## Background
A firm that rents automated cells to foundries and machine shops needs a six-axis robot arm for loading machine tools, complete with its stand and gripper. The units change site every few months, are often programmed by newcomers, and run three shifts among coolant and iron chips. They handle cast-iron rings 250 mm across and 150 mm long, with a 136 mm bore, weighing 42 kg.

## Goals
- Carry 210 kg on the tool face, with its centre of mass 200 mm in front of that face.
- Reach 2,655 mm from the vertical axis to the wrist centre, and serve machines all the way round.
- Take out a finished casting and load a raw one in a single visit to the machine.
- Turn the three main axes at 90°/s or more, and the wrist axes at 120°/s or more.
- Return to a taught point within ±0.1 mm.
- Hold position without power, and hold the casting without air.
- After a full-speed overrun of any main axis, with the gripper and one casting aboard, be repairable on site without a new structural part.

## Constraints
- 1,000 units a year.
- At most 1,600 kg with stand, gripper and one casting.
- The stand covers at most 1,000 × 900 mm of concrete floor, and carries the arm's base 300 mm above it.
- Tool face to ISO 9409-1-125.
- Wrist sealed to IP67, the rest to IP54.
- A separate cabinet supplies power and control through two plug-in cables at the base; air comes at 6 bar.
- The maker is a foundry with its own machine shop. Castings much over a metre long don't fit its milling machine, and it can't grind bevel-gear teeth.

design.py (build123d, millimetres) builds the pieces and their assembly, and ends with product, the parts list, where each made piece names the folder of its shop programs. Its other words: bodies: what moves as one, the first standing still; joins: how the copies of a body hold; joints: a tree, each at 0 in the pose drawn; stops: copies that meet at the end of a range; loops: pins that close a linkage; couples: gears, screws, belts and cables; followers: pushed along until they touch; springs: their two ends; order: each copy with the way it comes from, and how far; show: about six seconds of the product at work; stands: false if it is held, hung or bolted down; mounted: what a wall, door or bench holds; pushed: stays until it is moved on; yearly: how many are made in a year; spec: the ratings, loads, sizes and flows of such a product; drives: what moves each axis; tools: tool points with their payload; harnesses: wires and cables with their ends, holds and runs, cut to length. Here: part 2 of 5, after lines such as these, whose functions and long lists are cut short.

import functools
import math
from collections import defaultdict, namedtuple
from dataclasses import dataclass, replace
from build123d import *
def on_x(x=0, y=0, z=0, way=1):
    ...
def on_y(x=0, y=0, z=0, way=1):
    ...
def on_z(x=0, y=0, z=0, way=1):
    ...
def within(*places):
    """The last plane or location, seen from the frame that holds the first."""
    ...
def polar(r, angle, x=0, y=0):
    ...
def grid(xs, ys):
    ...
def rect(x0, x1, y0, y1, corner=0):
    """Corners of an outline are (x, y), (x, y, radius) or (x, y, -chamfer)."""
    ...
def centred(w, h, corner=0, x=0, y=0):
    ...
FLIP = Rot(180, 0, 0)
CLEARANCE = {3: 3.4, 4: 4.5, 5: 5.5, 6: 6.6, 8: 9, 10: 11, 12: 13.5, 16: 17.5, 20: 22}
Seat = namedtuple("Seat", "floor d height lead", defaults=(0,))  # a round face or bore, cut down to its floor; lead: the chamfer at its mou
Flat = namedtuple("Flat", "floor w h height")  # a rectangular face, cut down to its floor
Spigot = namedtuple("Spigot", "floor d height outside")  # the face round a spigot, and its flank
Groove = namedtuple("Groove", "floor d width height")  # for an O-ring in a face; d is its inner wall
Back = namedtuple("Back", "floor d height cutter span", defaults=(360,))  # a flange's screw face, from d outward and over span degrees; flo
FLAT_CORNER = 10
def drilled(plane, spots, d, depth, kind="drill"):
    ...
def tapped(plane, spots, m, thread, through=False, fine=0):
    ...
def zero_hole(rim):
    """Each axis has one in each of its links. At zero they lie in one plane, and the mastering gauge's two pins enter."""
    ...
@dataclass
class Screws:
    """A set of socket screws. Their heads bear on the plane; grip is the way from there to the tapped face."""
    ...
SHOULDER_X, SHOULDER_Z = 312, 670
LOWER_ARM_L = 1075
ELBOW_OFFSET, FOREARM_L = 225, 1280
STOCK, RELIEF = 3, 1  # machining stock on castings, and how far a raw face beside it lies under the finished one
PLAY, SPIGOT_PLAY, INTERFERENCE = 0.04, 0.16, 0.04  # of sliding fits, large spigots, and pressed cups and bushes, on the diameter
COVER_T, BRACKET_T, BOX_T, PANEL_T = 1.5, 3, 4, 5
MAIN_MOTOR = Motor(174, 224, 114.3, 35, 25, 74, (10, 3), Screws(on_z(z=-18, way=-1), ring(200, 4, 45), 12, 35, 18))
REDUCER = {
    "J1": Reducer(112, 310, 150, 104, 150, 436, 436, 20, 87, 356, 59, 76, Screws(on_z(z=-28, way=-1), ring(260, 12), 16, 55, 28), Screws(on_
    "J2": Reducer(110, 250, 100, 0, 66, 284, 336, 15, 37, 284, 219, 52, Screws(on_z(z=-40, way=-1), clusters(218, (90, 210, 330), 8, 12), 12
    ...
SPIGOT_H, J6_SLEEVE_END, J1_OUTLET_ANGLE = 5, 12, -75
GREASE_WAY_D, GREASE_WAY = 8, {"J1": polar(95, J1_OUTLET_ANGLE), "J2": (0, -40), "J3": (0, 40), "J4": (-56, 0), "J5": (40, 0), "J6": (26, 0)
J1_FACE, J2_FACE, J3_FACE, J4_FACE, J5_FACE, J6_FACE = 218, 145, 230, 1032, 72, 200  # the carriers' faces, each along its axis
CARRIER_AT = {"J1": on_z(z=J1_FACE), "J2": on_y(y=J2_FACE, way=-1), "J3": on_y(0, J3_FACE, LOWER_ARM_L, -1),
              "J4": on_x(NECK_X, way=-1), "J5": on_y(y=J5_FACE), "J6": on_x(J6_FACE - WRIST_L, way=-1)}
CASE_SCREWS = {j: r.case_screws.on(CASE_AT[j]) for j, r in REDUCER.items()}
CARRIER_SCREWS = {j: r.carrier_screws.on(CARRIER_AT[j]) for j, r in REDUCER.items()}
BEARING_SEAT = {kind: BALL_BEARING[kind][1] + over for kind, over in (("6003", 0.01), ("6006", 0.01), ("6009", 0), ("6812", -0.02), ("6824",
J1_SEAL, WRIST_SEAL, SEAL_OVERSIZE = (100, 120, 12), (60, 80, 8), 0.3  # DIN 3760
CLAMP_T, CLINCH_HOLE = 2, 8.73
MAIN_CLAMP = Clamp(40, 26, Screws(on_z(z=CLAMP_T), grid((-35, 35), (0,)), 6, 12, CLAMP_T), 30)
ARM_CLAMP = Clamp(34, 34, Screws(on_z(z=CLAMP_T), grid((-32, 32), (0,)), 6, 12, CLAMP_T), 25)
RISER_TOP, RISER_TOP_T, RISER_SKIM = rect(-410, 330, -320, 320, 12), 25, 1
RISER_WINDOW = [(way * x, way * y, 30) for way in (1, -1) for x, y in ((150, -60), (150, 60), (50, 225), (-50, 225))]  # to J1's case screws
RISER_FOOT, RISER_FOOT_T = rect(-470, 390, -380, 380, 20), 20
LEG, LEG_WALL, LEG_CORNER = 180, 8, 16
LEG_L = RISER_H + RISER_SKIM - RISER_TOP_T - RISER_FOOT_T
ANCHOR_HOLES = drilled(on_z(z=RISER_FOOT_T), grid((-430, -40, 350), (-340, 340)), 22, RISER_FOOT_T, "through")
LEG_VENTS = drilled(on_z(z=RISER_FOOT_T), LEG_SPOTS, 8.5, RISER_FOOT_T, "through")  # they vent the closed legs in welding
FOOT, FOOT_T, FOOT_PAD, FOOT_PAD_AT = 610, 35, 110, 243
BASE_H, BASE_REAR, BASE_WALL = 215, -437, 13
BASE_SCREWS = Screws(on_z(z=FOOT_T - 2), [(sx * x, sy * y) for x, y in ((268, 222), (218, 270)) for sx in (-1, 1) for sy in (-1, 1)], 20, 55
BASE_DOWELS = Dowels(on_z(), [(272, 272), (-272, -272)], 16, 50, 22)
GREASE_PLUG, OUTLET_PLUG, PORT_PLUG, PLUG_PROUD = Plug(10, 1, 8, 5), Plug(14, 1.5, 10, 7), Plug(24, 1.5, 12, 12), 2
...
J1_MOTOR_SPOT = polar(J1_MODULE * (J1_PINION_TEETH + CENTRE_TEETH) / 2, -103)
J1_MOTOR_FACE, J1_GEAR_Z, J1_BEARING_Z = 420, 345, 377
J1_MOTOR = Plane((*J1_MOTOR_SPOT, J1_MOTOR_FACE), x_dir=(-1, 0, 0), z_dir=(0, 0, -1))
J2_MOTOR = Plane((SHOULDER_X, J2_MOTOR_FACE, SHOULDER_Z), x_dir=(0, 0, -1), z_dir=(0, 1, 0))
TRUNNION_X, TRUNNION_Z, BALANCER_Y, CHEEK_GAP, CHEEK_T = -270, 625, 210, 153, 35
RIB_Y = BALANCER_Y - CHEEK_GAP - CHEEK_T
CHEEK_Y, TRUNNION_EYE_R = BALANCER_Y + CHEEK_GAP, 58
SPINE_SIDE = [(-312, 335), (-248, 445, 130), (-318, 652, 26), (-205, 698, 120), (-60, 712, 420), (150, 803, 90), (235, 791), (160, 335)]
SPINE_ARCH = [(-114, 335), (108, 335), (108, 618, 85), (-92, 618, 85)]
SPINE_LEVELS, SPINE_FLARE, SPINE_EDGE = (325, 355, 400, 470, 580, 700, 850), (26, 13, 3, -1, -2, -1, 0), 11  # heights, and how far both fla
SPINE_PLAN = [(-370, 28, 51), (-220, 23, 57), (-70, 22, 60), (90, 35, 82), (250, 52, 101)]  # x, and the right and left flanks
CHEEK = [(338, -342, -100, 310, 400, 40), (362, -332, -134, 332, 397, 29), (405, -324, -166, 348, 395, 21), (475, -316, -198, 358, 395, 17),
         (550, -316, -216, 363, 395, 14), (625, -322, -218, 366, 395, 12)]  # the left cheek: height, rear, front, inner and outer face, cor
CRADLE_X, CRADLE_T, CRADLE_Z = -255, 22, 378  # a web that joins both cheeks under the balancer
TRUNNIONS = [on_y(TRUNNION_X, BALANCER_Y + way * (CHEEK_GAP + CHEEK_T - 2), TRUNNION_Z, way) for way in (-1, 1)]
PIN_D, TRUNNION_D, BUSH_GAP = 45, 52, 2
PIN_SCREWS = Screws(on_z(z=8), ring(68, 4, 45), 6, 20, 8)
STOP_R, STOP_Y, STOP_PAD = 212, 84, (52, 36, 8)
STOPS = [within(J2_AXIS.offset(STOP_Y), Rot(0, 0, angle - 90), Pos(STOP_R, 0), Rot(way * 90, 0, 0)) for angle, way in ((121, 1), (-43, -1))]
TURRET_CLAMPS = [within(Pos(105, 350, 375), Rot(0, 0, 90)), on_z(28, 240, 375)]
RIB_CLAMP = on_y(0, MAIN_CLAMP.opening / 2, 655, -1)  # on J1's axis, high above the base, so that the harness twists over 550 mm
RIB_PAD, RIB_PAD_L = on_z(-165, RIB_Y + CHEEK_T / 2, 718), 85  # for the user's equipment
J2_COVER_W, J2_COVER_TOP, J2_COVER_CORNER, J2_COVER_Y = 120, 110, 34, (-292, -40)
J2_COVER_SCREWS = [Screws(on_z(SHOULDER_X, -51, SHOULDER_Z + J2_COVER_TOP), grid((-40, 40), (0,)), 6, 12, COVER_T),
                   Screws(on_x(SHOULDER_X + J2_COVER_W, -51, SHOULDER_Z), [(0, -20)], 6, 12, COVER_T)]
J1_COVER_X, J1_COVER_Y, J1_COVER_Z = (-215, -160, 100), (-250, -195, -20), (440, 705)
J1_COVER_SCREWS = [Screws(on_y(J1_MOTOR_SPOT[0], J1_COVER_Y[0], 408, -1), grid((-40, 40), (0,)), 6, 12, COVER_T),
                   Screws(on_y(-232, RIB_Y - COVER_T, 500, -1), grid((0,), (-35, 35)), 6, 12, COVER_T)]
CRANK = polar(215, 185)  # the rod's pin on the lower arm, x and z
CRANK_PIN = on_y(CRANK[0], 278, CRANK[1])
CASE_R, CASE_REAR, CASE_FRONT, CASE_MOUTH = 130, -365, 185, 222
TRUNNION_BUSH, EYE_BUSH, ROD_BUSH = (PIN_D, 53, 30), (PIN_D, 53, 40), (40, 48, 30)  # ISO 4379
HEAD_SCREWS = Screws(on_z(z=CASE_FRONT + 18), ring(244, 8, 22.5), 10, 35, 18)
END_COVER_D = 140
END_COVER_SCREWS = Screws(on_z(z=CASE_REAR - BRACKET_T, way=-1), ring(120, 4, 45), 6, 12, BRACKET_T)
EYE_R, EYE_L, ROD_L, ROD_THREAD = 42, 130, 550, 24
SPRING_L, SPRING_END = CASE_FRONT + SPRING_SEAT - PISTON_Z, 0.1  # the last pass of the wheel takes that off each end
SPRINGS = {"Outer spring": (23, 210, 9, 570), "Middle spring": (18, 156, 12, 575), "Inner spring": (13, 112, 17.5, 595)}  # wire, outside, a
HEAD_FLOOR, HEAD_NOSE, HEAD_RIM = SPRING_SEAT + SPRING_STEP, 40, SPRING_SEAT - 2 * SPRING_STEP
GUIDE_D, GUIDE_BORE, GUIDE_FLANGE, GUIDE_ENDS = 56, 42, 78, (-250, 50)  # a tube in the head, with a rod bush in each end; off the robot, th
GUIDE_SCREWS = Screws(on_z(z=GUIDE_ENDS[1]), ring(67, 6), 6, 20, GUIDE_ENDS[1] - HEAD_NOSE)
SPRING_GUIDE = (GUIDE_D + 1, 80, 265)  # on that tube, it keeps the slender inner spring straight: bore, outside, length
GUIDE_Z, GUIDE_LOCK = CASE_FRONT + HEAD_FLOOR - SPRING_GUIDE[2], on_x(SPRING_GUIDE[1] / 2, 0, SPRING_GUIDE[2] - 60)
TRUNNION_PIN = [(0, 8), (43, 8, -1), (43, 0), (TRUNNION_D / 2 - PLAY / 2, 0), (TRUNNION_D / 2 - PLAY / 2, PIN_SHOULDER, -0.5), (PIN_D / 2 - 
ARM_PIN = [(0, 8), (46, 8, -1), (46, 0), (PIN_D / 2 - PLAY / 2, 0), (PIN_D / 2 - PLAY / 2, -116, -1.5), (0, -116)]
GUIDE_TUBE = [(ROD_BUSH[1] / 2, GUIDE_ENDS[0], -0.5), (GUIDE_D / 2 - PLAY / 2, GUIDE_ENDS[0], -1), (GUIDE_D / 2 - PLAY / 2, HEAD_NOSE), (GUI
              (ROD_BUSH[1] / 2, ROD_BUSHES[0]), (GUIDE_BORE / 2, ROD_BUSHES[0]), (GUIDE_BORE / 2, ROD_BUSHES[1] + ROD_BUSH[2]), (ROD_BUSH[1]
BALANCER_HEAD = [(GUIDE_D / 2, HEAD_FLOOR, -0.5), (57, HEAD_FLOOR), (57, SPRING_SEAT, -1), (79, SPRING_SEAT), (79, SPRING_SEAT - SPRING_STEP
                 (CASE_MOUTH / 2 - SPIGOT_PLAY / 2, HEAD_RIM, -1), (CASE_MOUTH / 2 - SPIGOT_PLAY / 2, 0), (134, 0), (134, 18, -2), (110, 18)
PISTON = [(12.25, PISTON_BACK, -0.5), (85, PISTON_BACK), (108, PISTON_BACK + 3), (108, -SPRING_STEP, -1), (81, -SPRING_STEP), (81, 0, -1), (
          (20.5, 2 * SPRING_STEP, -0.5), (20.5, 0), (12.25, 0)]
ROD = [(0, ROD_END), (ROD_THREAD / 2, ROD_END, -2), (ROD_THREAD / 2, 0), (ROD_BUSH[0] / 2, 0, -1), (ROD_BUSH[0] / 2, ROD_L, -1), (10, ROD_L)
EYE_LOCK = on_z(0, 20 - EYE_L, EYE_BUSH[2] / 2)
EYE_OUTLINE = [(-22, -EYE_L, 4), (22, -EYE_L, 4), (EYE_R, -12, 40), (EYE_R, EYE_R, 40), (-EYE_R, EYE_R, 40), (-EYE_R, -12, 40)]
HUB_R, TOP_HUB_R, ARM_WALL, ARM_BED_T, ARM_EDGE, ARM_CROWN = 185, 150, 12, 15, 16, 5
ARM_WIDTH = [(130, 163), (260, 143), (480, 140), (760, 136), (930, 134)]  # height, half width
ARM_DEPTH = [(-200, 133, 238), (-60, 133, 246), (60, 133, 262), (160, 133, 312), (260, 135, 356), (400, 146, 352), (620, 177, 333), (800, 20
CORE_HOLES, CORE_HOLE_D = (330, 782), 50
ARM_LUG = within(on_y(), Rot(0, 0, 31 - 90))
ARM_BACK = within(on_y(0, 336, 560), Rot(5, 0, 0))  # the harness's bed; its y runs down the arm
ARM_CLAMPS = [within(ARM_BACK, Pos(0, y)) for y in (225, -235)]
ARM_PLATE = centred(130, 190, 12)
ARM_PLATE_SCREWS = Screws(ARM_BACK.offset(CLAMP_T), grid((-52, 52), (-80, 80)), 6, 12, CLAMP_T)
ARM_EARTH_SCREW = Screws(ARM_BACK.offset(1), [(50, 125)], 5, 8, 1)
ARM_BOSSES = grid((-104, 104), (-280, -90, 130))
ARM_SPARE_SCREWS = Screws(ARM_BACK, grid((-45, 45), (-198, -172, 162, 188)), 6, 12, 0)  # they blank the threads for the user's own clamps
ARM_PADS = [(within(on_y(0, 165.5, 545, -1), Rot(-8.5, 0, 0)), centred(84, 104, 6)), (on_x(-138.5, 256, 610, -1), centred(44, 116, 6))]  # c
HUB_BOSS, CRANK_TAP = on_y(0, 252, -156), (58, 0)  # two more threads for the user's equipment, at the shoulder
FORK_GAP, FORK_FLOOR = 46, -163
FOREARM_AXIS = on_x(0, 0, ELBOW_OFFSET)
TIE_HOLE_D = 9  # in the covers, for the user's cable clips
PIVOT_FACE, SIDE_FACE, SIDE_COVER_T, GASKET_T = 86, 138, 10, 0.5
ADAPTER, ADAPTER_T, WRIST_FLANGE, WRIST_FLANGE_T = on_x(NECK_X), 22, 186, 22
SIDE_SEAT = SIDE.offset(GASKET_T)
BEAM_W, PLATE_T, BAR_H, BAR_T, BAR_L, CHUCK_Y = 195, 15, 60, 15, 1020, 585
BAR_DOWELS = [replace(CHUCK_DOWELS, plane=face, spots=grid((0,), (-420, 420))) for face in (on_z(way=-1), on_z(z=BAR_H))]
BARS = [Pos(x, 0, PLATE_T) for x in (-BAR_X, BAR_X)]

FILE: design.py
REAR_DOWELS, FRONT_DOWELS = [BAR_DOWELS[0].on(bar) for bar in BARS], BAR_DOWELS[1].on(BARS[1])  # the rear plate locates both bars, and one bar the front plate
JAW_TOP, JAW_END, JAW_ANGLES = 82, 106, (0, 120, 240)
JAW_IN, JAW_OUT = 5, 3  # the stroke on each side of the gripping size
WORK_D, WORK_BORE, WORK_L = 250, 136, 150
FINGER_FOOT, FINGER_FOOT_H, FINGER_H = rect(40, JAW_END + 7, -14, 14, 3), 18, 58
FINGER_HEEL = 3  # hooks over the jaw's end and takes the grip
FINGER_POST = rect(40, WORK_BORE / 2, -14, 14, 3)[:1] + [(WORK_BORE / 2, -14, 13), (WORK_BORE / 2, 14, 13), (40, 14, 3)]
FINGER_SCREWS = Screws(on_z(z=9), grid((79, 97), (0,)), 8, 20, 9)
VALVE, VALVE_SIZE = within(Pos(0, 232), FLIP), (100, 60, 36)
VALVE_SCREWS = Screws(VALVE.offset(VALVE_SIZE[2]), grid((-30, 30), (0,)), 5, 45, VALVE_SIZE[2])
HAND_CLAMP = on_z(50, -112, PLATE_T)
# The tool line enters the beam through its side bar, where the wrist doesn't reach at either end of J5; both bars have the thread
GLAND_SEAT, GLAND_THREAD, GLAND_PITCH, GLAND_L = on_x(-BAR_T / 2, 28, BAR_H / 2 - 4, -1), 25, 1.5, 26
CONDUIT_GLAND = within(BARS[0], GLAND_SEAT)

# ---------------------------------------------------------------- forged and die-cast blanks of the large round pieces, with their stock and draft
Blank = namedtuple("Blank", "parting profile punch", defaults=(None,))  # punch: radius and height of the lower die's middle, where that rises past the parting
BLANK_STOCK = 2
BLANKS = {
    "Centre gear": Blank(14, [(50, -2, 3), (125, -2, 3), (127, 14), (125, 26, 3), (68, 26, 4), (63, 49, 3), (50, 49, 3), (45, 14)]),
    "Spring plate": Blank(-17, [(0, -26), (110, -26, 3), (111.5, -17), (110, -10, 3), (85, -10, 4), (83, 2, 3), (63, 2, 4), (61, 14, 3), (46, 14, 4), (44, 26, 3), (0, 26)]),
    "Wrist adapter": Blank(11, [(48, -2, 3), (95, -2, 3), (96.5, 11), (95, 24, 3), (48, 24, 3), (46, 11)]),
    "Balancer head": Blank(9, [(26, 15, 3), (53, 15, 4), (55, 3, 3), (75, 3, 4), (77, -9, 3), (102, -9, 4), (104, -21, 3), (113, -21, 3), (115, -2, 4), (136, -2, 3), (137.5, 9), (136, 20, 3),
                               (111, 20, 6), (53, 42, 4), (26, 42, 3), (24, 28)], (60, 28)),
    "J5 cap": Blank(56, [(0, 74), (90, 74, 2), (91, 56), (116, 56), (115.5, 68, 2), (98.5, 68, 2), (98, 77, 3), (89, 83, 3), (0, 83)], (92, 76)),
}

# ---------------------------------------------------------------- grease ports: each nipple has its plug beyond the gears that it feeds
GREASE_THREAD, GREASE_PITCH = GREASE_PLUG[:2]
Port = namedtuple("Port", "room fitting face depth through", defaults=(True,))
GREASE = {
    "Turret": [Port("J1", "nipple", on_z(-118, 90, 397), 20), Port("J2", "nipple", on_z(SHOULDER_X, -8, SHOULDER_Z + 143), 26)],
    "Lower arm": [Port(j, fitting, within(CARRIER_AT[j], on_z(*GREASE_WAY[j], RELIEF - CARRIER_SCREWS[j].grip, -1)), 35) for j, fitting in (("J2", "plug"), ("J3", "nipple"))],
    "Arm pin": [Port("rod eye", "nipple", PIN_SCREWS.plane, 13, False)],
    "Elbow housing": [Port("J3", "plug", on_z(0, 80, -92, -1), 20), Port("gear case", "nipple", on_z(150, 0, ELBOW_OFFSET + 147), 38), Port("gear case", "plug", on_y(150, -147, ELBOW_OFFSET, -1), 38)],
    "Forearm": [Port("J4", "nipple", within(FOREARM_AXIS.offset(925), Pos(95, 0), Rot(0, 132, 0)), 18)],
    "Wrist adapter": [Port("J4", "plug", on_x(-WRIST_FLANGE / 2, 0, ADAPTER_T / 2, -1), 13, False)],
    "Wrist housing": [Port("J5", "plug", on_y(-110, -57, 0, -1), 20)],
    "J5 cap": [Port("J5", "nipple", on_z(55, 0, 81), 7)],
    "Side cover": [Port("side gears", "nipple", within(SIDE_SEAT, Pos(-30, -30, SIDE_COVER_T)), SIDE_COVER_T)],
    "Wrist yoke": [Port("side gears", "plug", on_x(163, -114), 12), Port("J6", "nipple", within(Rot(30, 0, 0), on_z(138, 0, 94)), 36)],
    "J6 reducer carrier": [Port("J6", "plug", on_z(z=-SPIGOT_H, way=-1), 9)],
}


# ---------------------------------------------------------------- features: each works on the piece that is being built
def chamfered(corners):
    """The corners as (x, y, radius), counter-clockwise, each chamfer as its two ends."""
    out = []
    for k, (x, y, *size) in enumerate(corners):
        if size and size[0] < 0:
            for other in (corners[k - 1], corners[(k + 1) % len(corners)]):
                share = -size[0] / math.dist((x, y), other[:2])
                out.append((x + (other[0] - x) * share, y + (other[1] - y) * share, 0))
        else:
            out.append((x, y, size[0] if size else 0))
    return out if sum(a[0] * b[1] - a[1] * b[0] for a, b in zip(out, out[1:] + out[:1])) > 0 else out[::-1]


def outline(corners):
    """The sketch of a list of corners, or of a diameter."""
    with BuildSketch() as sketch:
        if isinstance(corners, list):
            corners = chamfered(corners)
            Polygon(*[c[:2] for c in corners], align=None)
            for x, y, radius in corners:
                if radius:
                    fillet(sketch.vertices().sort_by_distance((x, y, 0))[0], radius)
        else:
            Circle(corners / 2)
    return sketch.face()


def pad(plane, corners, start, end, edge=0, mode=Mode.ADD):
    """An outline extruded from start to end along the plane's normal, with both rims rounded by edge."""
    solid = extrude(plane.offset(start) * outline(corners), end - start, dir=plane.z_dir, mode=Mode.PRIVATE).solid()
    if edge:
        solid = solid.fillet(edge, [e for e in solid.edges() if abs((e @ 0.4 - e @ 0.6).dot(plane.z_dir)) < 1e-6])
    add(solid, mode=mode)


def pocket(plane, corners, start, end, edge=0):
    pad(plane, corners, start, end, edge, Mode.SUBTRACT)


def turned(profile, plane=Plane.XY, mode=Mode.ADD):
    """A profile of (radius, height) revolved about the plane's normal."""
    revolve(within(plane, Plane.XZ) * outline(profile), Axis(plane.origin, plane.z_dir), mode=mode)


def lofted(plane, sections, mode=Mode.ADD, ruled=True):
    loft([plane.offset(height) * outline(corners) for height, corners in sections], ruled=ruled, mode=mode)


def drill(holes):
    for tools in ([Solid.make_cylinder(h.d / 2, h.depth, Plane(h.at, z_dir=h.way)) for h in holes if h.kind != "flat" and h.depth > h.thread],
                  [Solid.make_cylinder(h.d / 2, h.depth, Plane(h.at, z_dir=h.way)) for h in holes if h.kind == "flat"],
                  [Solid.make_cylinder(h.tap / 2, h.thread, Plane(h.at, z_dir=h.way)) for h in holes if h.tap]):
        if tools:
            add(tools, mode=Mode.SUBTRACT)


def machine(cuts):
    for cut in cuts:
        if isinstance(cut, Flat):
            pocket(cut.floor, centred(cut.w, cut.h, FLAT_CORNER), 0, cut.height)
        elif isinstance(cut, Back):
            section = within(cut.floor, Rot(0, 0, -cut.span / 2), Plane.XZ) * outline(rect(cut.d / 2, cut.d / 2 + cut.cutter - 2, -cut.height, 0))
            revolve(section, Axis(cut.floor.origin, cut.floor.z_dir), cut.span, mode=Mode.SUBTRACT)
            for way in (1, -1) * (cut.span < 360):
                pocket(within(cut.floor, Pos(*polar((cut.d + cut.cutter) / 2, way * cut.span / 2))), cut.cutter, -cut.height, 0)
        elif isinstance(cut, Spigot):
            turned(rect(cut.d / 2, cut.outside / 2, 0, cut.height), cut.floor, Mode.SUBTRACT)
        elif isinstance(cut, Groove):
            turned(rect(cut.d / 2, cut.d / 2 + cut.width, 0, cut.height), cut.floor, Mode.SUBTRACT)
        else:
            r = cut.d / 2
            mouth = [(r, cut.height - cut.lead), (r + cut.lead, cut.height)] if cut.lead else [(r, cut.height)]
            turned([(0, 0), (r, 0), *mouth, (0, cut.height)], cut.floor, Mode.SUBTRACT)


def grease_bosses(name):
    for port in GREASE[name]:
        turned([(0, -7), (12, -7), (10, 0), (0, 0)], port.face)


def grease_holes(name):
    return [h._replace(depth=port.depth) for port in GREASE[name] for h in tapped(port.face, [(0, 0)], GREASE_THREAD, port.depth if port.through else 10, port.through, GREASE_PITCH)]


def motor_seat(place, motor, depth):
    """The pilot bore for a motor, cut from the motor's side."""
    return Seat(within(place.offset(depth), FLIP), motor.pilot, depth, 1)


# Sheet metal is given by its faces, as if its corners were sharp. Each face is folded from the first earlier one with which it shares
# an edge; other shared edges are seams. The metal lies on the side of the first face that "inward" points to.
Sheet = namedtuple("Sheet", "t inward faces holes windows", defaults=((), ()))
Panel = namedtuple("Panel", "plane corners parent hinge angle")


def bend_radius(t):
    return t


def panels(sheet):
    """The flat parts of a folded sheet, each cut back to where its bends begin."""
    sides = lambda face: list(zip(face, face[1:] + face[:1]))
    normal = lambda face: sum((Vector(a).cross(Vector(b)) for a, b in sides(face)), Vector()).normalized()
    faces, parents = [sheet.faces[0][:: 1 if normal(sheet.faces[0]).dot(Vector(sheet.inward)) > 0 else -1]], [None]
    for face in sheet.faces[1:]:
        parent, side = next((k, s) for k, f in enumerate(faces) for s in sides(f) if s in sides(face) or s[::-1] in sides(face))
        faces.append(face[::-1] if side in sides(face) else face)
        parents.append((parent, side))
    fold = lambda face, side: next((normal(face).get_signed_angle(normal(f), Vector(side[0]) - Vector(side[1])) for f in faces if side[::-1] in sides(f)), 0)
    out, ends = [], {}
    for face, parent in zip(faces, parents):
        plane, lines, corners = Plane(face[0], x_dir=Vector(face[1]) - Vector(face[0]), z_dir=normal(face)), [], []
        for side in sides(face):
            angle, (a, b) = fold(face, side), [plane.to_local_coords(Vector(p)) for p in side]
            way = (b - a).normalized()
            lines.append((a + Vector(-way.Y, way.X) * (bend_radius(sheet.t) + sheet.t * (angle > 0)) * math.tan(math.radians(abs(angle)) / 2), way))
        for (p, u), (q, v) in zip(lines[-1:] + lines, lines):
            corners.append(p + u * ((q - p).cross(v).Z / u.cross(v).Z))
        ends.update({side: [plane.from_local_coords(c) for c in pair] for side, pair in zip(sides(face), sides(corners))})
        hinge, angle = None, 0
        if parent:
            (a, b), angle = ends[parent[1]], fold(faces[parent[0]], parent[1])
            way = (b - a).normalized()
            along = sorted((p - a).dot(way) for p in (a, b, *ends[parent[1][::-1]]))
            reliefs = [sheet.t * (sum(corner in f for f in faces) > 2) for corner in parent[1]]
            hinge = (a + way * (along[1] + reliefs[0]), a + way * (along[2] - reliefs[1]))
        out.append(Panel(plane, [(c.X, c.Y) for c in corners], parent and parent[0], hinge, angle))
    return out


def folded(sheet):
    flats = panels(sheet)
    with BuildPart() as piece:
        for panel in flats:
            if panel.hinge:
                (a, b), up = panel.hinge, flats[panel.parent].plane.z_dir
                centre = a + up * (sheet.t + bend_radius(sheet.t) if panel.angle > 0 else -bend_radius(sheet.t))
                revolve(Face(Wire.make_polygon([a, b, b + up * sheet.t, a + up * sheet.t])), Axis(centre, (a - b) * panel.angle), abs(panel.angle))
            pad(panel.plane, panel.corners, 0, sheet.t)
        for plane, corners in sheet.windows:
            pocket(plane, corners, -sheet.t, 0)
        drill(sheet.holes)
    return piece.part


Plate = namedtuple("Plate", "plane t corners holes windows cuts", defaults=((), (), ()))  # windows: (the face they are cut from, their outline)


def plate(flat):
    with BuildPart() as piece:
        pad(flat.plane, flat.corners, 0, flat.t)
        for plane, corners in flat.windows:
            pocket(plane, corners, -flat.t, 0)
        machine(flat.cuts)
        drill(flat.holes)
    return piece.part


def ring_plate(outside, bore, t, screws):
    return Plate(on_z(), t, outside, replace(screws, plane=on_z(z=t)).clear(t), [(on_z(z=t), bore)])


def round_piece(profile, holes=()):
    with BuildPart() as piece:
        turned(profile)
        drill(holes)
    return piece.part


def machined(casting, cuts, holes):
    with BuildPart() as piece:
        add(casting)
        machine(cuts)
        drill(holes)
    return piece.part


SIDE_VIEW = on_y(way=-1)  # sketches in x and z; its heights are -y


# ---------------------------------------------------------------- riser and base
FOOT_PADS = grid((-FOOT_PAD_AT, FOOT_PAD_AT), (-FOOT_PAD_AT, FOOT_PAD_AT))
RISER_FIXTURE_HOLES = tapped(on_z(z=RISER_SKIM), grid((-100, 100), (-280, 280)), 10, RISER_TOP_T, True)  # they hold the plate on the machine
RISER_THREADS, RISER_DOWEL_HOLES = tapped(on_z(z=RISER_SKIM), BASE_SCREWS.spots, BASE_SCREWS.m, RISER_TOP_T, True) + RISER_FIXTURE_HOLES, BASE_DOWELS.tight(RISER_TOP_T - RISER_SKIM)
RISER_TOP_PLATE = Plate(on_z(z=RISER_SKIM - RISER_TOP_T), RISER_TOP_T, RISER_TOP, RISER_THREADS + RISER_DOWEL_HOLES,
                        [(on_z(z=RISER_SKIM), RISER_WINDOW)], [Flat(on_z(x, y), FOOT_PAD + 6, FOOT_PAD + 6, RISER_SKIM) for x, y in FOOT_PADS])
RISER_FOOT_PLATE = Plate(on_z(), RISER_FOOT_T, RISER_FOOT, ANCHOR_HOLES + LEG_VENTS)


def make_riser_top():
    return plate(RISER_TOP_PLATE)


def make_riser_foot():
    return plate(RISER_FOOT_PLATE)


def make_riser_leg():
    with BuildPart() as leg:
        with BuildSketch():
            RectangleRounded(LEG, LEG, LEG_CORNER)
            RectangleRounded(LEG - 2 * LEG_WALL, LEG - 2 * LEG_WALL, LEG_CORNER - LEG_WALL, mode=Mode.SUBTRACT)
        extrude(amount=LEG_L)
    return leg.part


BASE_PARTING = 3
FOOT_CUTS = [Flat(on_z(x, y, 0, -1), FOOT_PAD + 12, FOOT_PAD + 12, STOCK + 1) for x, y in FOOT_PADS]
BASE_PILOT = Seat(on_z(z=J1_FACE - 6), REDUCER["J1"].spigot, 6, 1)
BASE_CUTS = [Seat(FLOOR, FLOOR_D + 4, STOCK + 1), Seat(FLOOR.offset(-REBATE), FLOOR_BORE + 2 * FOAM_W + 4, REBATE), Seat(on_z(z=DECK_Z, way=-1), 300, STOCK + 1), TUBE_GLAND,
             Seat(on_z(z=J1_FACE), 330, 2 * STOCK + 1), BASE_PILOT, Seat(on_z(z=DECK_Z - 1), TUBE_D, 23, 1),
             Flat(WINDOW_FACE, 630, 240, 9), Flat(WINDOW_FACE.offset(-REBATE), *[size + 2 * FOAM_W + 4 for size in BASE_WINDOW], REBATE),
             Seat(LEVER_SEAT, LEVER_WASHER[1] + 2, 60), Seat(LEVER_SEAT.offset(-PIVOT_SUNK), LEVER_PIVOT[0], PIVOT_SUNK)]
OUTLET_WAYS = [*drilled(on_z(z=J1_FACE), [GREASE_WAY["J1"]], GREASE_WAY_D, J1_FACE - J1_OUTLET.origin.Z),
               tapped(J1_OUTLET.offset(1), [(0, 0)], OUTLET_PLUG.m, 2 * OUTLET_PLUG.length, fine=OUTLET_PLUG.pitch)[0]._replace(depth=168)]
BASE_HOLES = [*drilled(BASE_SCREWS.plane.offset(2), BASE_SCREWS.spots, 38, 2, "flat"), *BASE_SCREWS.clear(), *CARRIER_SCREWS["J1"].clear(), *TUBE_SCREWS.tapped(), *PANEL_SCREWS.tapped(), *FLOOR_SCREWS.tapped(),
              *BASE_DOWELS.loose(FOOT_T), *tapped(on_z(z=BASE_H), CASE_PORTS, PORT_PLUG.m, CASE_PORT_L, True, PORT_PLUG.pitch), *OUTLET_WAYS,
              *tapped(LEVER_SEAT.offset(-PIVOT_SUNK), [(0, 0)], LEVER_PIVOT[2], LEVER_PIVOT[3] + 4), *[h for seat in J1_CUPS for h in J1_CUP.screws.on(seat).tapped()], *zero_hole(within(J1_ZERO, on_x(249, 0, 198)))]
BASE_FIXTURE_HOLES = tapped(on_z(z=FOOT_T), grid((-50, 50), (-291, 291)), 10, FOOT_T - BASE_PARTING, True)  # they hold the casting on the machine


def base_body():
    with BuildPart() as body:
        lofted(on_z(), [(BASE_PARTING, rect(-340, FOOT / 2, -FOOT / 2, FOOT / 2, 24)), (FOOT_T, rect(-339, FOOT / 2 - 1, 1 - FOOT / 2, FOOT / 2 - 1, 23))])
        turned([(0, 10), (288, 10), (246, BASE_H, 20), (162, BASE_H), (158, J1_FACE + STOCK), (0, J1_FACE + STOCK)])
        lofted(on_z(), [(10, rect(-340, -100, -190, 190)), (BASE_H - 4, rect(-340, -100, -178, 178))])  # cable tunnel
        with BuildPart() as box:  # connector box
            lofted(on_z(), [(BASE_PARTING, rect(BASE_REAR - 5.5, -312, -302, 302, 8)), (BASE_H, rect(BASE_REAR - 1.7, -322, -274, 274, 8))])
            fillet(box.edges().group_by(Axis.Z)[-1], 4)
        for x, y in FOOT_PADS:
            lofted(on_z(x, y), [(-STOCK, centred(FOOT_PAD - 2, FOOT_PAD - 2, 19)), (BASE_PARTING, centred(FOOT_PAD, FOOT_PAD, 20))])
        lofted(within(Rot(0, 0, J1_OUTLET_ANGLE)), [(160, rect(215, 256, -16, 16, 4)), (BASE_H, rect(215, 254.7, -14, 14, 4))])  # the grease outlet's boss
        lofted(on_z(), [(BASE_PARTING, rect(140, 320, -200, 200, 12)), (205, rect(140, 315, -194, 194, 10))])  # the swing stop's saddle
        with BuildPart(mode=Mode.SUBTRACT):
            pad(LEVER_SEAT, SADDLE_NOTCH, -10, 70)
            pocket(SIDE_VIEW, [(240, 0), (268, 0), (260, 300), (240, 300)], -250, 250)  # the notch's back wall has draft
    return body.part


def base_room():
    with BuildPart() as room:
        turned([(0, -10), (270, -10), (270, 6), (230, BASE_H - CASE_PORT_L, 20), (152, BASE_H - CASE_PORT_L), (146, DECK_Z - STOCK), (TUBE_D / 2 - STOCK, DECK_Z - STOCK), (TUBE_D / 2 - STOCK, 240), (0, 240)])
        pad(on_x(), rect(-165, 165, 18, BASE_H - 4 - BASE_WALL, 12), -400, -165)
        pad(on_x(), [(-272, 18, 12), (272, 18, 12), (250, BASE_H - BASE_WALL, 12), (-250, BASE_H - BASE_WALL, 12)], BASE_REAR + 18, -335, 6)
        pad(WINDOW_FACE, centred(*BASE_WINDOW, 15), -27, 20)
        pad(on_z(), rect(120, 244, -180, 180, 20), 24, 188, 10)  # the saddle is hollow, and so are its cheeks
        for way in (-1, 1):
            pad(on_x(), [(way * y, z, 12) for y, z in ((17, 25), (183, 25), (181, 138), (110, 138))], 220, 301, 6)
        turned(rect(FLOOR_BORE / 2, 276, -LEDGE_T, STOCK, 2), FLOOR, Mode.SUBTRACT)  # the floor's ledge
        turned([(0, -52), (22, -52, 6), (32, 6), (0, 6)], LEVER_SEAT, Mode.SUBTRACT)  # a boss behind the lever's pivot
    return room.part


def base_casting():
    with BuildPart() as casting:
        add(base_body())
        add(base_room(), mode=Mode.SUBTRACT)
    return casting.part


def make_base():
    return machined(base_casting(), FOOT_CUTS + BASE_CUTS, BASE_HOLES + BASE_FIXTURE_HOLES)


BASE_SOCKETS = [(POWER_SOCKET, SOCKET_16B), (CODER_SOCKET, SOCKET_10B), (USER_SOCKET, FLUSH_SOCKET)]
CONNECTOR_PLATE = Plate(PANEL, PANEL_T, PANEL_OUTLINE,
                        [*PANEL_SCREWS.clear(), *SHELF_SCREWS.clear(), *BATTERY_SCREWS.on(BATTERY_BOX).tapped(PANEL_T), *EARTH_SCREWS.on(EARTH_BAR).tapped(PANEL_T),
                         *[h for s, size in BASE_SOCKETS for h in size.screws.on(s).tapped(PANEL_T)], *tapped(BOARD.offset(-STANDOFF_H), BOARD_SPOTS, 3, PANEL_T, True),
                         *[h for a in AIR_INLETS for h in drilled(a, [(0, 0)], UNION_THREAD + 0.5, PANEL_T)]],
                        [(BATTERY_BOX, centred(*BATTERY_WINDOW, 3)), *[(s, centred(*size.window, 3)) for s, size in BASE_SOCKETS]])


def make_connector_plate():
    return plate(CONNECTOR_PLATE)


FLOOR_PLATE = Plate(FLOOR, BRACKET_T, FLOOR_D, FLOOR_SCREWS.clear() + drilled(FLOOR_SCREWS.plane, CASE_PORTS, GROMMET_HOLE, BRACKET_T, "through"))


def make_floor_plate():
    return plate(FLOOR_PLATE)


def strip(path, y0, y1):
    """The faces of a strip that follows a path in x and z."""
    return [[(a[0], y0, a[1]), (b[0], y0, b[1]), (b[0], y1, b[1]), (a[0], y1, a[1])] for a, b in zip(path, path[1:])]


def hat(clamp):
    half, top, end = clamp.opening / 2 + CLAMP_T, clamp.opening + CLAMP_T, clamp.screws.spots[1][0] + 9
    faces = strip([(-end, CLAMP_T), (-half, CLAMP_T), (-half, top), (half, top), (half, CLAMP_T), (end, CLAMP_T)], -clamp.width / 2, clamp.width / 2)
    return Sheet(CLAMP_T, (0, 0, -1), [faces[k] for k in (2, 1, 3, 0, 4)], clamp.screws.clear())


def clinch_places(screws):
    """Where the nuts for these screws stand, on the back of a bracket."""
    return [within(screws.plane.offset(-screws.grip - BRACKET_T), Pos(*s), FLIP) for s in screws.spots]


def clinch_holes(screws):
    return drilled(screws.plane.offset(-screws.grip), screws.spots, CLINCH_HOLE, BRACKET_T, "ream")


HARNESS_SHELF = Sheet(BRACKET_T, (0, 0, 1), strip([(SHELF_END, SHELF_Z), (BASE_REAR, SHELF_Z), (BASE_REAR, SHELF_Z + 40)], *SHELF_Y),
                      clinch_holes(SHELF_SCREWS) + clinch_holes(MAIN_CLAMP.screws.on(BASE_CLAMP)))
STOP_LEVER = Plate(on_z(), LEVER_T, [(way * LEVER_W / 2, y, r) for way in (1, -1) for y, r in [(-LEVER_W / 2, LEVER_W / 2 - 0.5), (LEVER_L, 10)][::way]],
                   drilled(on_z(z=LEVER_T), [(0, 0)], LEVER_PIVOT[0] + 0.02, LEVER_T, "ream"))


def make_harness_shelf():
    return folded(HARNESS_SHELF)


def make_stop_lever():
    return plate(STOP_LEVER)


def make_j1_crush_cup():
    return round_piece(cup_profile(J1_CUP), J1_CUP.screws.clear())


def make_j3_crush_cup():
    return round_piece(cup_profile(J3_CUP), J3_CUP.screws.clear())


def make_stop_block():
    with BuildPart() as block:
        pad(on_z(), centred(*BLOCK_FOOT, FLAT_CORNER), 0, BLOCK_RELIEF)
        pad(on_z(), BLOCK_PLAN, BLOCK_RELIEF, BLOCK_SCREWS.grip)
        pad(on_z(), BLOCK_FINGER, BLOCK_SCREWS.grip, BLOCK_H)
        drill(BLOCK_SCREWS.clear())
    return block.part


def make_main_clamp():
    return folded(hat(MAIN_CLAMP))


def make_arm_clamp():
    return folded(hat(ARM_CLAMP))


def make_cable_tube():
    return round_piece(CABLE_TUBE, TUBE_SCREWS.clear())


def make_tube_liner():
    return round_piece(TUBE_LINER)

BOOT_INSIDE = [(BOOT_BORE / 2, 0), (BOOT_BORE / 2, 14, 20), (BOOT_NECK / 2, BOOT_H - 14, 20), (BOOT_NECK / 2, BOOT_H)]  # its neck hugs the sleeve


def make_j1_boot():
    with BuildPart() as boot:
        turned([*BOOT_INSIDE, *[(r + BOOT_WALL, *rest) for r, *rest in BOOT_INSIDE[:0:-1]], (BOOT_BORE / 2 + BOOT_WALL, BOOT_FOOT_T, 1), (BOOT_FOOT / 2, BOOT_FOOT_T), (BOOT_FOOT / 2, 0)])
        pocket(on_z(), rect(-BOOT_FOOT, BOOT_FOOT, -BOOT_FOOT, BOOT_FLAT), 0, BOOT_FOOT_T)
        drill(BOOT_SCREWS.clear())
    return boot.part


def boot_ring_face():
    """It is open where the boot has its flat."""
    with BuildSketch() as sketch:
        Circle(BOOT_FOOT / 2)
        Circle(BOOT_BORE / 2 + BOOT_WALL + 1.5, mode=Mode.SUBTRACT)
        Polygon((0, 0), polar(BOOT_FOOT, -133), polar(BOOT_FOOT, -47), align=None, mode=Mode.SUBTRACT)
        fillet(sketch.vertices().filter_by_position(Axis.Y, -BOOT_FOOT, -1), 3)
        with Locations(*BOOT_SCREWS.spots):
            Circle(CLEARANCE[BOOT_SCREWS.m] / 2, mode=Mode.SUBTRACT)
    return sketch.face()


def make_boot_ring():
    with BuildPart() as boot_ring:
        extrude(boot_ring_face(), BRACKET_T)
    return boot_ring.part


def make_coder_board():
    return plate(Plate(on_z(), BOARD_T, centred(BOARD_W, BOARD_H), drilled(on_z(z=BOARD_T), BOARD_SPOTS, 3.2, BOARD_T)))


# ---------------------------------------------------------------- turret
# The iron castings' seats that the boring head can't reach are ground, those of one axis in one holding
J1_BORES = [Seat(on_z(z=TABLE_Z + 26, way=-1), REDUCER["J1"].back, 26, 1), Seat(on_z(z=J1_BEARING_Z + 16, way=-1), BEARING_SEAT["6824"], 16, 1), Seat(on_z(z=J1_BEARING_Z + 29, way=-1), J1_SEAL[1], 12, 1)]
J2_BORES = [Seat(J2_AXIS.offset(33), REDUCER["J2"].back, J2_DRUM_FACE - 33, 1), motor_seat(J2_MOTOR, MAIN_MOTOR, 8)]
J1_MOTOR_BORE, TRUNNION_BORES = motor_seat(J1_MOTOR, MAIN_MOTOR, 8), [Seat(t.offset(-CHEEK_T), TRUNNION_D, CHEEK_T, 1) for t in TRUNNIONS]
TURRET_CUTS = [Seat(on_z(z=TABLE_Z, way=-1), 450, STOCK + 1), J1_BORES[0], Seat(on_z(z=J1_BEARING_Z, way=-1), 186, STOCK + 1), J1_BORES[1], Seat(on_z(z=J1_BEARING_Z + 17, way=-1), 138, 1), J1_BORES[2],
               Seat(within(J1_MOTOR, FLIP), 262, STOCK + 1), J1_MOTOR_BORE, Seat(J2_AXIS.offset(J2_DRUM_FACE), 344, STOCK + 1), Seat(within(J2_MOTOR, FLIP), 290, STOCK + 1), *J2_BORES,
               *[Seat(t, 92, STOCK) for t in TRUNNIONS], *TRUNNION_BORES, *[Flat(seat, BLOCK_FOOT[0] + SPIGOT_PLAY, BLOCK_FOOT[1] + SPIGOT_PLAY, 4) for seat in BLOCK_SEATS]]
TURRET_HOLES = [*BOOT_SCREWS.on(BOOT_SEAT).tapped(), *CASE_SCREWS["J1"].tapped(), *CASE_SCREWS["J2"].tapped(), *MAIN_MOTOR.screws.on(J1_MOTOR).tapped(), *MAIN_MOTOR.screws.on(J2_MOTOR).tapped(),
                *drilled(within(J2_AXIS.offset(15), FLIP), [s for s in CASE_SCREWS["J2"].spots if s[1] > -80], 8, 12),
                *[h for t in TRUNNIONS for h in PIN_SCREWS.on(t).tapped()], *[h for s in J1_COVER_SCREWS + J2_COVER_SCREWS for h in s.tapped()],
                *tapped(RIB_PAD, grid((-22, 22), (0,)), 8, 14), *MAIN_CLAMP.screws.on(RIB_CLAMP).tapped(), *[h for c in TURRET_CLAMPS for h in ARM_CLAMP.screws.on(c).tapped()], *grease_holes("Turret"),
                *[h for seat in BLOCK_SEATS for h in BLOCK_SCREWS.on(seat).tapped()], *zero_hole(within(J1_ZERO, on_x(TABLE_D / 2 - 1, 0, 326))), *zero_hole(on_x(SHOULDER_X + 168, 70, SHOULDER_Z))]
TURRET_FIXTURE_HOLES = [*tapped(on_z(z=TABLE_TOP), grid((-80, -40, 0, 40), (-318, 370)) + grid((-310,), (110, 210, 310)) + [(232, 196)], 10, TABLE_TOP - WING_Z, True),
                        *tapped(on_y(0, RIB_Y - 1, 0, -1), grid((-170, -140), (480, 570, 655)), 10, 38, True),
                        *[h for x, y in ((-20, 23), (50, 29)) for h in tapped(on_y(x, y, 696, -1), [(0, 0)], 10, 47, True)]]  # they hold the casting on the machine


def inset(corners, wall):
    """A convex, counter-clockwise outline with round corners, made smaller by the wall."""
    out = []
    for before, (x, y, radius), after in zip(corners[-1:] + corners, corners, corners[1:] + corners[:1]):
        a, b = [(Vector(*other[:2]) - Vector(x, y)).normalized() for other in (before, after)]
        corner = Vector(x, y) + (a + b) * (wall / a.cross(b).length)
        out.append((corner.X, corner.Y, max(radius - wall, 6)))
    return out


def pedestal_room():
    """The pedestal's hollow, between the gear dome and the shoulder drum. Its core stands in a window at the front and one on the left."""
    with BuildPart() as room:
        lofted(on_z(), [(z, inset(corners, PEDESTAL_WALL)) for z, corners in PEDESTAL], ruled=False)
        pocket(on_x(), [(-300, 300), (150, 300), (150, PEDESTAL_FLOOR), (-84, PEDESTAL_FLOOR, 5), (-40, 400, 80), (-18, 470, 150), (-8, 620), (-300, 620)], 0, 500)
        pocket(on_z(), 384, 300, 398, 20)
        turned([(0, -80), (136, -80), (136, 16), (160, 16, 6), (160, 60), (170, 70), (170, 120), (0, 120)], J2_AXIS, Mode.SUBTRACT)
    return room.part


def turret_spine():
    """What its side view has in common with a wall that bends in plan and flares at its foot."""
    with BuildPart() as spine:
        for x, *flanks in SPINE_PLAN:
            with BuildSketch(on_x(x)):
                with BuildLine():
                    right, left = Spline([(flanks[0] - out, z) for z, out in zip(SPINE_LEVELS, SPINE_FLARE)]), Spline([(flanks[1] + out, z) for z, out in zip(SPINE_LEVELS, SPINE_FLARE)])
                    Line(right @ 0, left @ 0)
                    Line(right @ 1, left @ 1)
                make_face()
        loft()
        pad(SIDE_VIEW, SPINE_SIDE, -200, 100, mode=Mode.INTERSECT)
        pocket(SIDE_VIEW, SPINE_ARCH, -200, 100)
        flanks = spine.faces().sort_by(SortBy.AREA)[-2:]
        fillet([e for e in flanks.edges() if e.center().Z > SPINE_ARCH[0][1] + 1 and e.center().X < 150], SPINE_EDGE)
    return spine.part


def turret_casting():
    with BuildPart() as turret:
        turned([(0, TABLE_Z - STOCK), (220, TABLE_Z - STOCK), (224, TABLE_Z + 2), (TABLE_D / 2, TABLE_Z + 2, 5), (TABLE_D / 2 - 2, TABLE_TOP - 4, 8), (205, TABLE_TOP - 4, 24),
                (186, 394, 26), (98, 394, 6), (94, TUBE_TOP, 4), (0, TUBE_TOP)])  # table and gear dome
        for wing in WINGS:
            pad(on_z(), wing, WING_Z, TABLE_TOP, 7)
        turned([(0, 340), (96, 340), (66, 368, 24), (93, 399), (0, 399)], on_z(*J1_MOTOR_SPOT))  # J1 motor's neck
        pad(on_z(), rect(J1_MOTOR_SPOT[0] - 95.5, J1_MOTOR_SPOT[0] + 95.5, J1_COVER_Y[0] + COVER_T, -58, 21), 396, J1_MOTOR_FACE + STOCK)
        turned([(0, -38), (140, -38, 14), (140, 15, 5), (168, 15, 5), (168, J2_DRUM_FACE + STOCK), (0, J2_DRUM_FACE + STOCK)], J2_AXIS)  # shoulder drum
        pad(J2_AXIS, centred(2 * (J2_COVER_W - COVER_T), 2 * (J2_COVER_TOP - COVER_T), 62), J2_MOTOR_FACE - STOCK, -28)
        lofted(on_z(), PEDESTAL, ruled=False)
        add(turret_spine())
        lofted(on_z(), [(z, rect(*plan)) for z, *plan in CHEEK], ruled=False)
        for y in (RIB_Y, CHEEK_Y):
            turned([(0, 0), (TRUNNION_EYE_R, 0, 9), (TRUNNION_EYE_R, CHEEK_T, 9), (0, CHEEK_T)], on_y(TRUNNION_X, y, TRUNNION_Z))
        pad(on_x(CRADLE_X), [(RIB_Y + 8, 335), (CHEEK_Y + 24, 335), (CHEEK_Y + 24, 545), (CHEEK_Y + 6, 545), (CHEEK_Y + 6, CRADLE_Z, 150), (RIB_Y + 26, CRADLE_Z, 150), (RIB_Y + 26, 545), (RIB_Y + 8, 545)], 0, CRADLE_T, 7)
        for stop in STOPS:  # each lug runs out along the drum
            pad(within(stop, Plane.XZ), [(-70, 0), (36, 0, 8), (36, -20, 14), (-112, -130)], -23, 23, 5)
        for clamp in TURRET_CLAMPS:
            lofted(clamp, [(-30, centred(93, 45, 12)), (0, centred(88, 40, 8))])
        lofted(RIB_CLAMP, [(-16, centred(124, 50, 18)), (0, centred(100, 40, 8))])
        lofted(J1_COVER_SCREWS[1].plane.offset(-COVER_T), [(-8, centred(44, 120, 14)), (0, centred(30, 104, 8))])
        pad(RIB_PAD, centred(RIB_PAD_L, CHEEK_T + 8, 9), -38, 0, 4)
        grease_bosses("Turret")
        for trunnion in TRUNNIONS:
            pocket(trunnion, TRUNNION_D - 2 * STOCK, -CHEEK_T, STOCK)
        turned([(0, 290), (175, 290), (175, 378, 20), (95, 378), (83, J1_BEARING_Z - STOCK), (72, J1_BEARING_Z - STOCK), (72, 390), (54, 390), (54, 430), (0, 430)], mode=Mode.SUBTRACT)  # gear room
        turned([(0, 337), (46, 337, 5), (54, 395), (54, 430), (0, 430)], on_z(*J1_MOTOR_SPOT), Mode.SUBTRACT)
        turned([(0, -70), (54, -70), (54, -28), (118, -28, 10), (118, 36), (139, 36), (139, 120), (0, 120)], J2_AXIS, Mode.SUBTRACT)
        add(pedestal_room(), mode=Mode.SUBTRACT)
        pocket(on_x(), PEDESTAL_WINDOW, 235, 320)
        pocket(on_y(205, 0, 455), 60, 70, 125)
    return turret.part


def make_turret():
    return machined(turret_casting(), TURRET_CUTS, TURRET_HOLES + TURRET_FIXTURE_HOLES)


STOP_PAD_PLATE = Plate(on_z(), STOP_PAD[2], centred(*STOP_PAD[:2], 3))


def make_stop_pad():
    return plate(STOP_PAD_PLATE)


def j2_cover_sheet():
    w, top, c, (end, root) = J2_COVER_W, J2_COVER_TOP, J2_COVER_CORNER, J2_COVER_Y
    path = [(SHOULDER_X + x, SHOULDER_Z + z) for x, z in ((-w, -48), (-w, top - c), (c - w, top), (w - c, top), (w, top - c), (w, -48))]
    wrap = strip(path, end, root)
    lid = [(x, end, z) for x, z in path + [(SHOULDER_X + way * (w - c), SHOULDER_Z - 92) for way in (1, -1)]]
    return Sheet(COVER_T, (0, 0, -1), [wrap[2], wrap[1], wrap[3], wrap[0], wrap[4], lid], [h for s in J2_COVER_SCREWS for h in s.clear()])


def j1_cover_sheet():
    (rear, step, front), (side, shoulder, edge), (low, top) = J1_COVER_X, J1_COVER_Y, J1_COVER_Z
    wall = lambda a, b, foot: [(*a, foot), (*b, foot), (*b, top), (*a, top)]
    skirt = low + 40
    return Sheet(COVER_T, (0, 1, 0), [
        [(x, side, z) for x, z in ((step, skirt), (-95, low), (-90, 398), (20, 398), (25, low), (front, low), (front, top), (step, top))],
        wall((step, side), (step, shoulder), skirt), wall((step, shoulder), (rear, shoulder), skirt),
        [(x, y, top) for x, y in ((step, side), (front, side), (front, edge), (rear, edge), (rear, shoulder), (step, shoulder))],
        [(front, side, low), (front, -110, low), (front, edge, 560), (front, edge, top), (front, side, top)],
        [(rear, y, z) for y, z in ((shoulder, skirt), (edge, 450), (RIB_Y - COVER_T, 450), (RIB_Y - COVER_T, 550), (edge, 550), (edge, top), (shoulder, top))],
        [(x, RIB_Y - COVER_T, z) for x, z in ((rear, 450), (rear - 30, 450), (rear - 30, 550), (rear, 550))],
    ], [h for s in J1_COVER_SCREWS for h in s.clear()], [(on_z(-82, -103, top), TIE_HOLE_D)])


def make_j1_cover():
    return folded(j1_cover_sheet())


def make_j2_cover():
    return folded(j2_cover_sheet())


# ---------------------------------------------------------------- balancer
BUSH_FACES = [on_y(y=way * (CHEEK_GAP - BUSH_GAP), way=way) for way in (-1, 1)]
BALANCER_CUTS = [Seat(on_z(z=CASE_FRONT), 280, STOCK + 1), Seat(on_z(z=CASE_FRONT + HEAD_RIM - 2), CASE_MOUTH, 2 - HEAD_RIM, 1), Seat(on_z(z=CASE_REAR, way=-1), 160, STOCK + 1),
                 *[cut for face in BUSH_FACES for cut in (Seat(face, 100, STOCK + 1), Seat(face.offset(-TRUNNION_BUSH[2]), TRUNNION_BUSH[1], TRUNNION_BUSH[2], 1))]]
BALANCER_HOLES = HEAD_SCREWS.tapped() + END_COVER_SCREWS.tapped(15)


def balancer_body():
    with BuildPart() as body:
        turned([(0, CASE_REAR - STOCK), (72, CASE_REAR - STOCK), (76, CASE_REAR + 4), (CASE_R, CASE_REAR + 7, 45), (CASE_R, CASE_FRONT - 50), (134, CASE_FRONT - 35), (134, CASE_FRONT + STOCK), (0, CASE_FRONT + STOCK)])
        for face in BUSH_FACES:
            turned([(0, -40), (56, -40), (42, STOCK / 2), (0, STOCK)], face)
    return body.part


def balancer_room():
    """The spring room, with its ends run out as core prints."""
    return round_piece([(0, CASE_REAR - 60), (48, CASE_REAR - 60), (48, CASE_REAR + 15), (CASE_R - 10, CASE_REAR + 15, 38),
                        (CASE_R - 10, -60), (CASE_R - 17, -35), (CASE_R - 17, 35), (CASE_R - 10, 60), (CASE_R - 10, CASE_FRONT - 60),  # a band behind the trunnions
                        (CASE_MOUTH / 2 - 2, CASE_FRONT - 32), (CASE_MOUTH / 2 - 2, CASE_FRONT + 80), (0, CASE_FRONT + 80)])


def balancer_casting():
    with BuildPart() as casting:
        add(balancer_body())
        add(balancer_room(), mode=Mode.SUBTRACT)
    return casting.part


def make_balancer_case():
    return machined(balancer_casting(), BALANCER_CUTS, BALANCER_HOLES)


BALANCER_HEAD_HOLES = HEAD_SCREWS.on(Pos(0, 0, -CASE_FRONT)).clear() + GUIDE_SCREWS.tapped()
EYE_DEPTH = CRANK_PIN.origin.Y - BALANCER_Y
ARM_PIN_WAYS = [*grease_holes("Arm pin"), *drilled(on_z(), [(0, 0)], 6, EYE_DEPTH + 3), *drilled(on_x(-PIN_D / 2, 0, -EYE_DEPTH, -1), [(0, 0)], 4, PIN_D / 2)]  # grease comes out on the bush's unloaded side
GUIDE_HOLES = tapped(GUIDE_LOCK, [(0, 0)], 6, (SPRING_GUIDE[1] - GUIDE_D) / 2, True)
BALANCER_COVER = Plate(on_z(z=CASE_REAR - BRACKET_T), BRACKET_T, END_COVER_D, END_COVER_SCREWS.clear())
ROD_EYE = Plate(on_z(z=-EYE_BUSH[2] / 2), EYE_BUSH[2], EYE_OUTLINE, tapped(EYE_LOCK, [(0, 0)], 6, 9, True) + tapped(on_y(y=-EYE_L, way=-1), [(0, 0)], ROD_THREAD, 37), (),
                [Seat(on_z(z=-EYE_BUSH[2] / 2 - 1), EYE_BUSH[1], EYE_BUSH[2] + 1, 1)])


def make_balancer_head():
    return round_piece(BALANCER_HEAD, BALANCER_HEAD_HOLES)


def make_guide_tube():
    return round_piece(GUIDE_TUBE, GUIDE_SCREWS.clear())


def make_balancer_cover():
    return plate(BALANCER_COVER)


def make_balancer_rod():
    return round_piece(ROD)


def make_spring_plate():
    return round_piece(PISTON)


def make_spring_guide():
    bore, outside, length = SPRING_GUIDE
    return round_piece(rect(bore / 2, outside / 2, 0, length), GUIDE_HOLES)


def make_rod_eye():
    return plate(ROD_EYE)


def make_trunnion_pin():
    return round_piece(TRUNNION_PIN, PIN_SCREWS.clear())


def make_arm_pin():
    return round_piece(ARM_PIN, PIN_SCREWS.clear() + ARM_PIN_WAYS)


def coil(name):
    wire, outside, *_ = SPRINGS[name]
    return round_piece(rect(outside / 2 - wire, outside / 2, SPRING_END, SPRING_END + SPRING_L))  # the room that the coil takes; the middle one is wound left-hand


def make_outer_spring():
    return coil("Outer spring")


def make_middle_spring():
    return coil("Middle spring")


def make_inner_spring():
    return coil("Inner spring")


# ---------------------------------------------------------------- lower arm
J3_HUB = on_y(z=LOWER_ARM_L)
ARM_BORES = [*[Seat(CARRIER_AT[j].offset(-6), REDUCER[j].spigot, 6, 1) for j in ("J2", "J3")], Seat(CRANK_PIN.offset(-117), PIN_D, 117, 1)]
ARM_CUTS = [Seat(CARRIER_AT["J2"], 264, STOCK + 1), Seat(CARRIER_AT["J3"], 230, STOCK + 1), Seat(CARRIER_SCREWS["J2"].plane, 246, STOCK + 1), Seat(CARRIER_SCREWS["J3"].plane, 212, STOCK + 1),
            Seat(CRANK_PIN, 96, STOCK + 1), *ARM_BORES]
ARM_HOLES = [*CARRIER_SCREWS["J2"].clear(), *CARRIER_SCREWS["J3"].clear(), *PIN_SCREWS.on(CRANK_PIN).tapped(), *grease_holes("Lower arm"),
             *ARM_PLATE_SCREWS.tapped(ARM_BED_T), *ARM_SPARE_SCREWS.tapped(ARM_BED_T), *tapped(HUB_BOSS, [(0, 0)], 8, 12), *tapped(CRANK_PIN.offset(STOCK), [CRANK_TAP], 8, 12),
             *ARM_EARTH_SCREW.tapped(), *[h for c in ARM_CLAMPS for h in ARM_CLAMP.screws.on(c).tapped(ARM_BED_T)], *tapped(ARM_BACK.offset(12), ARM_BOSSES, 8, 12),
             *[h for seat in J3_CUPS for h in J3_CUP.screws.on(seat).tapped()], *zero_hole(on_x(HUB_R, 175)), *zero_hole(on_x(-TOP_HUB_R, 265, LOWER_ARM_L, -1))]
ARM_FIXTURE_HOLES = [h for z, y in zip(CORE_HOLES, (357, 318)) for h in drilled(on_y(0, y, z), grid((-11, 11), (0,)), 9, 24, "through")]  # under the harness; they hold the casting on the machine


def arm_shell(wall, edge):
    """The arm's outside, or with a wall its inside: what the side view and the crowned front view have in common."""
    with BuildPart() as shell:
        with BuildSketch(SIDE_VIEW):
            with BuildLine():
                for way in (1, -1):
                    Spline([(way * (w - wall), z) for z, w in [(0, HUB_R), *ARM_WIDTH, (LOWER_ARM_L, TOP_HUB_R)]], tangents=[(0, 1), (0, 1)])
                ThreePointArc((HUB_R - wall, 0), (0, wall - HUB_R), (wall - HUB_R, 0))
                ThreePointArc((TOP_HUB_R - wall, LOWER_ARM_L), (0, LOWER_ARM_L + TOP_HUB_R - wall), (wall - TOP_HUB_R, LOWER_ARM_L))
            make_face()
        extrude(amount=-400)
        for x, drop in ((-200, ARM_CROWN), (0, 0), (200, ARM_CROWN)):
            with BuildSketch(on_x(x)):
                with BuildLine():
                    inner = Spline([(y + wall + drop, z) for z, y, _ in ARM_DEPTH])
                    outer = Spline([(y - 1.2 * wall - drop, z) for z, _, y in ARM_DEPTH])
                    Line(inner @ 0, outer @ 0)
                    Line(inner @ 1, outer @ 1)
                make_face()
        loft(mode=Mode.INTERSECT)
        fillet([e for e in shell.edges() if e.length > 250], edge)
    return shell.part


ARM_BED, ARM_WINDOW = centred(150, 530, 25), centred(66, 370, 30, 0, -5)
HUB_POCKETS = [(on_y(), 124, CARRIER_SCREWS["J2"].plane.origin.Y + STOCK), (J3_HUB, 107, CARRIER_SCREWS["J3"].plane.origin.Y + STOCK)]


@functools.cache
def arm_body():
    with BuildPart() as body:
        add(arm_shell(0, ARM_EDGE))
        pad(SIDE_VIEW, [(-140, 75), (CRANK[0] - 54, CRANK[1] + 42, 48), (CRANK[0] - 54, CRANK[1] - 48, 48), (-140, -95)], -CRANK_PIN.origin.Y - STOCK, -152, 5)  # balancer's crank
        pad(ARM_LUG, rect(180, 240, -28, 28, 6), 66, 160, 4)  # J2 stop
        pad(J3_HUB, centred(J3_LUG_W, 50, 6, 0, J3_CUP_R), 165, 235, 4)  # J3 stop
        for x, y in ARM_BOSSES:
            turned([(0, -8), (19, -8), (14, 12, 2), (0, 12)], within(ARM_BACK, Pos(x, y)))
        turned([(0, -16), (14, -16), (11, 0, 2), (0, 0)], HUB_BOSS)
        for face, field in ARM_PADS:
            pad(face, field, -4, 2, 1)
    return body.part


@functools.cache
def arm_room():
    with BuildPart() as room:
        add(arm_shell(ARM_WALL, 8))
        turned([(0, 100), (180, 100), (180, 156), (138, 156, 8), (152, 400), (0, 400)], on_y(), Mode.SUBTRACT)
        pocket(SIDE_VIEW, rect(-200, FORK_FLOOR + 8, -105, 95), -400, 0)
        pocket(J3_HUB, 2 * TOP_HUB_R - 14, 0, 400)
        pocket(ARM_LUG, rect(130, 260, -42, 42), 100, 178)  # metal behind the two stops
        pocket(J3_HUB, rect(-45, 45, 120, 230), 200, 256)
        pocket(ARM_BACK, ARM_BED, -ARM_BED_T, 30)
    return room.part


def arm_casting():
    with BuildPart() as arm:
        add(arm_body())
        add(arm_room(), mode=Mode.SUBTRACT)
        for hub, r, floor in HUB_POCKETS:
            turned([(0, floor - 9), (18, floor - 9, 3), (20, floor - STOCK - RELIEF), (r - 31, floor - STOCK - RELIEF), (r - 28, floor), (r, floor), (r + 16, 380), (0, 380)], hub, Mode.SUBTRACT)
        for joint, shroud in (("J2", 340), ("J3", 256)):  # only the ring that the carrier lies on has stock
            bore, land = REDUCER[joint].spigot / 2 - STOCK, REDUCER[joint].carrier / 2 + 2
            turned([(0, -8), (bore, -8), (bore, STOCK), (land, STOCK), (land + 2, -RELIEF), (shroud / 2, -RELIEF), (shroud / 2 + 1, 20), (0, 20)], CARRIER_AT[joint], Mode.SUBTRACT)
        pocket(CRANK_PIN, PIN_D - 2 * STOCK, -119, 10)
        pocket(ARM_BACK, centred(140, 520, 20), 0, 30)
        pocket(ARM_BACK, ARM_WINDOW, -25, 1)
        for z in CORE_HOLES:
            pocket(on_y(z=z), CORE_HOLE_D, 120, 250)
        pocket(SIDE_VIEW, rect(-300, FORK_FLOOR, -140, 120), -BALANCER_Y - FORK_GAP / 2, -BALANCER_Y + FORK_GAP / 2)
    return arm.part


def make_lower_arm():
    return machined(arm_casting(), ARM_CUTS, ARM_HOLES + ARM_FIXTURE_HOLES)


HARNESS_PLATE = Plate(ARM_BACK, CLAMP_T, ARM_PLATE, ARM_PLATE_SCREWS.clear())


def make_harness_plate():
    return plate(HARNESS_PLATE)
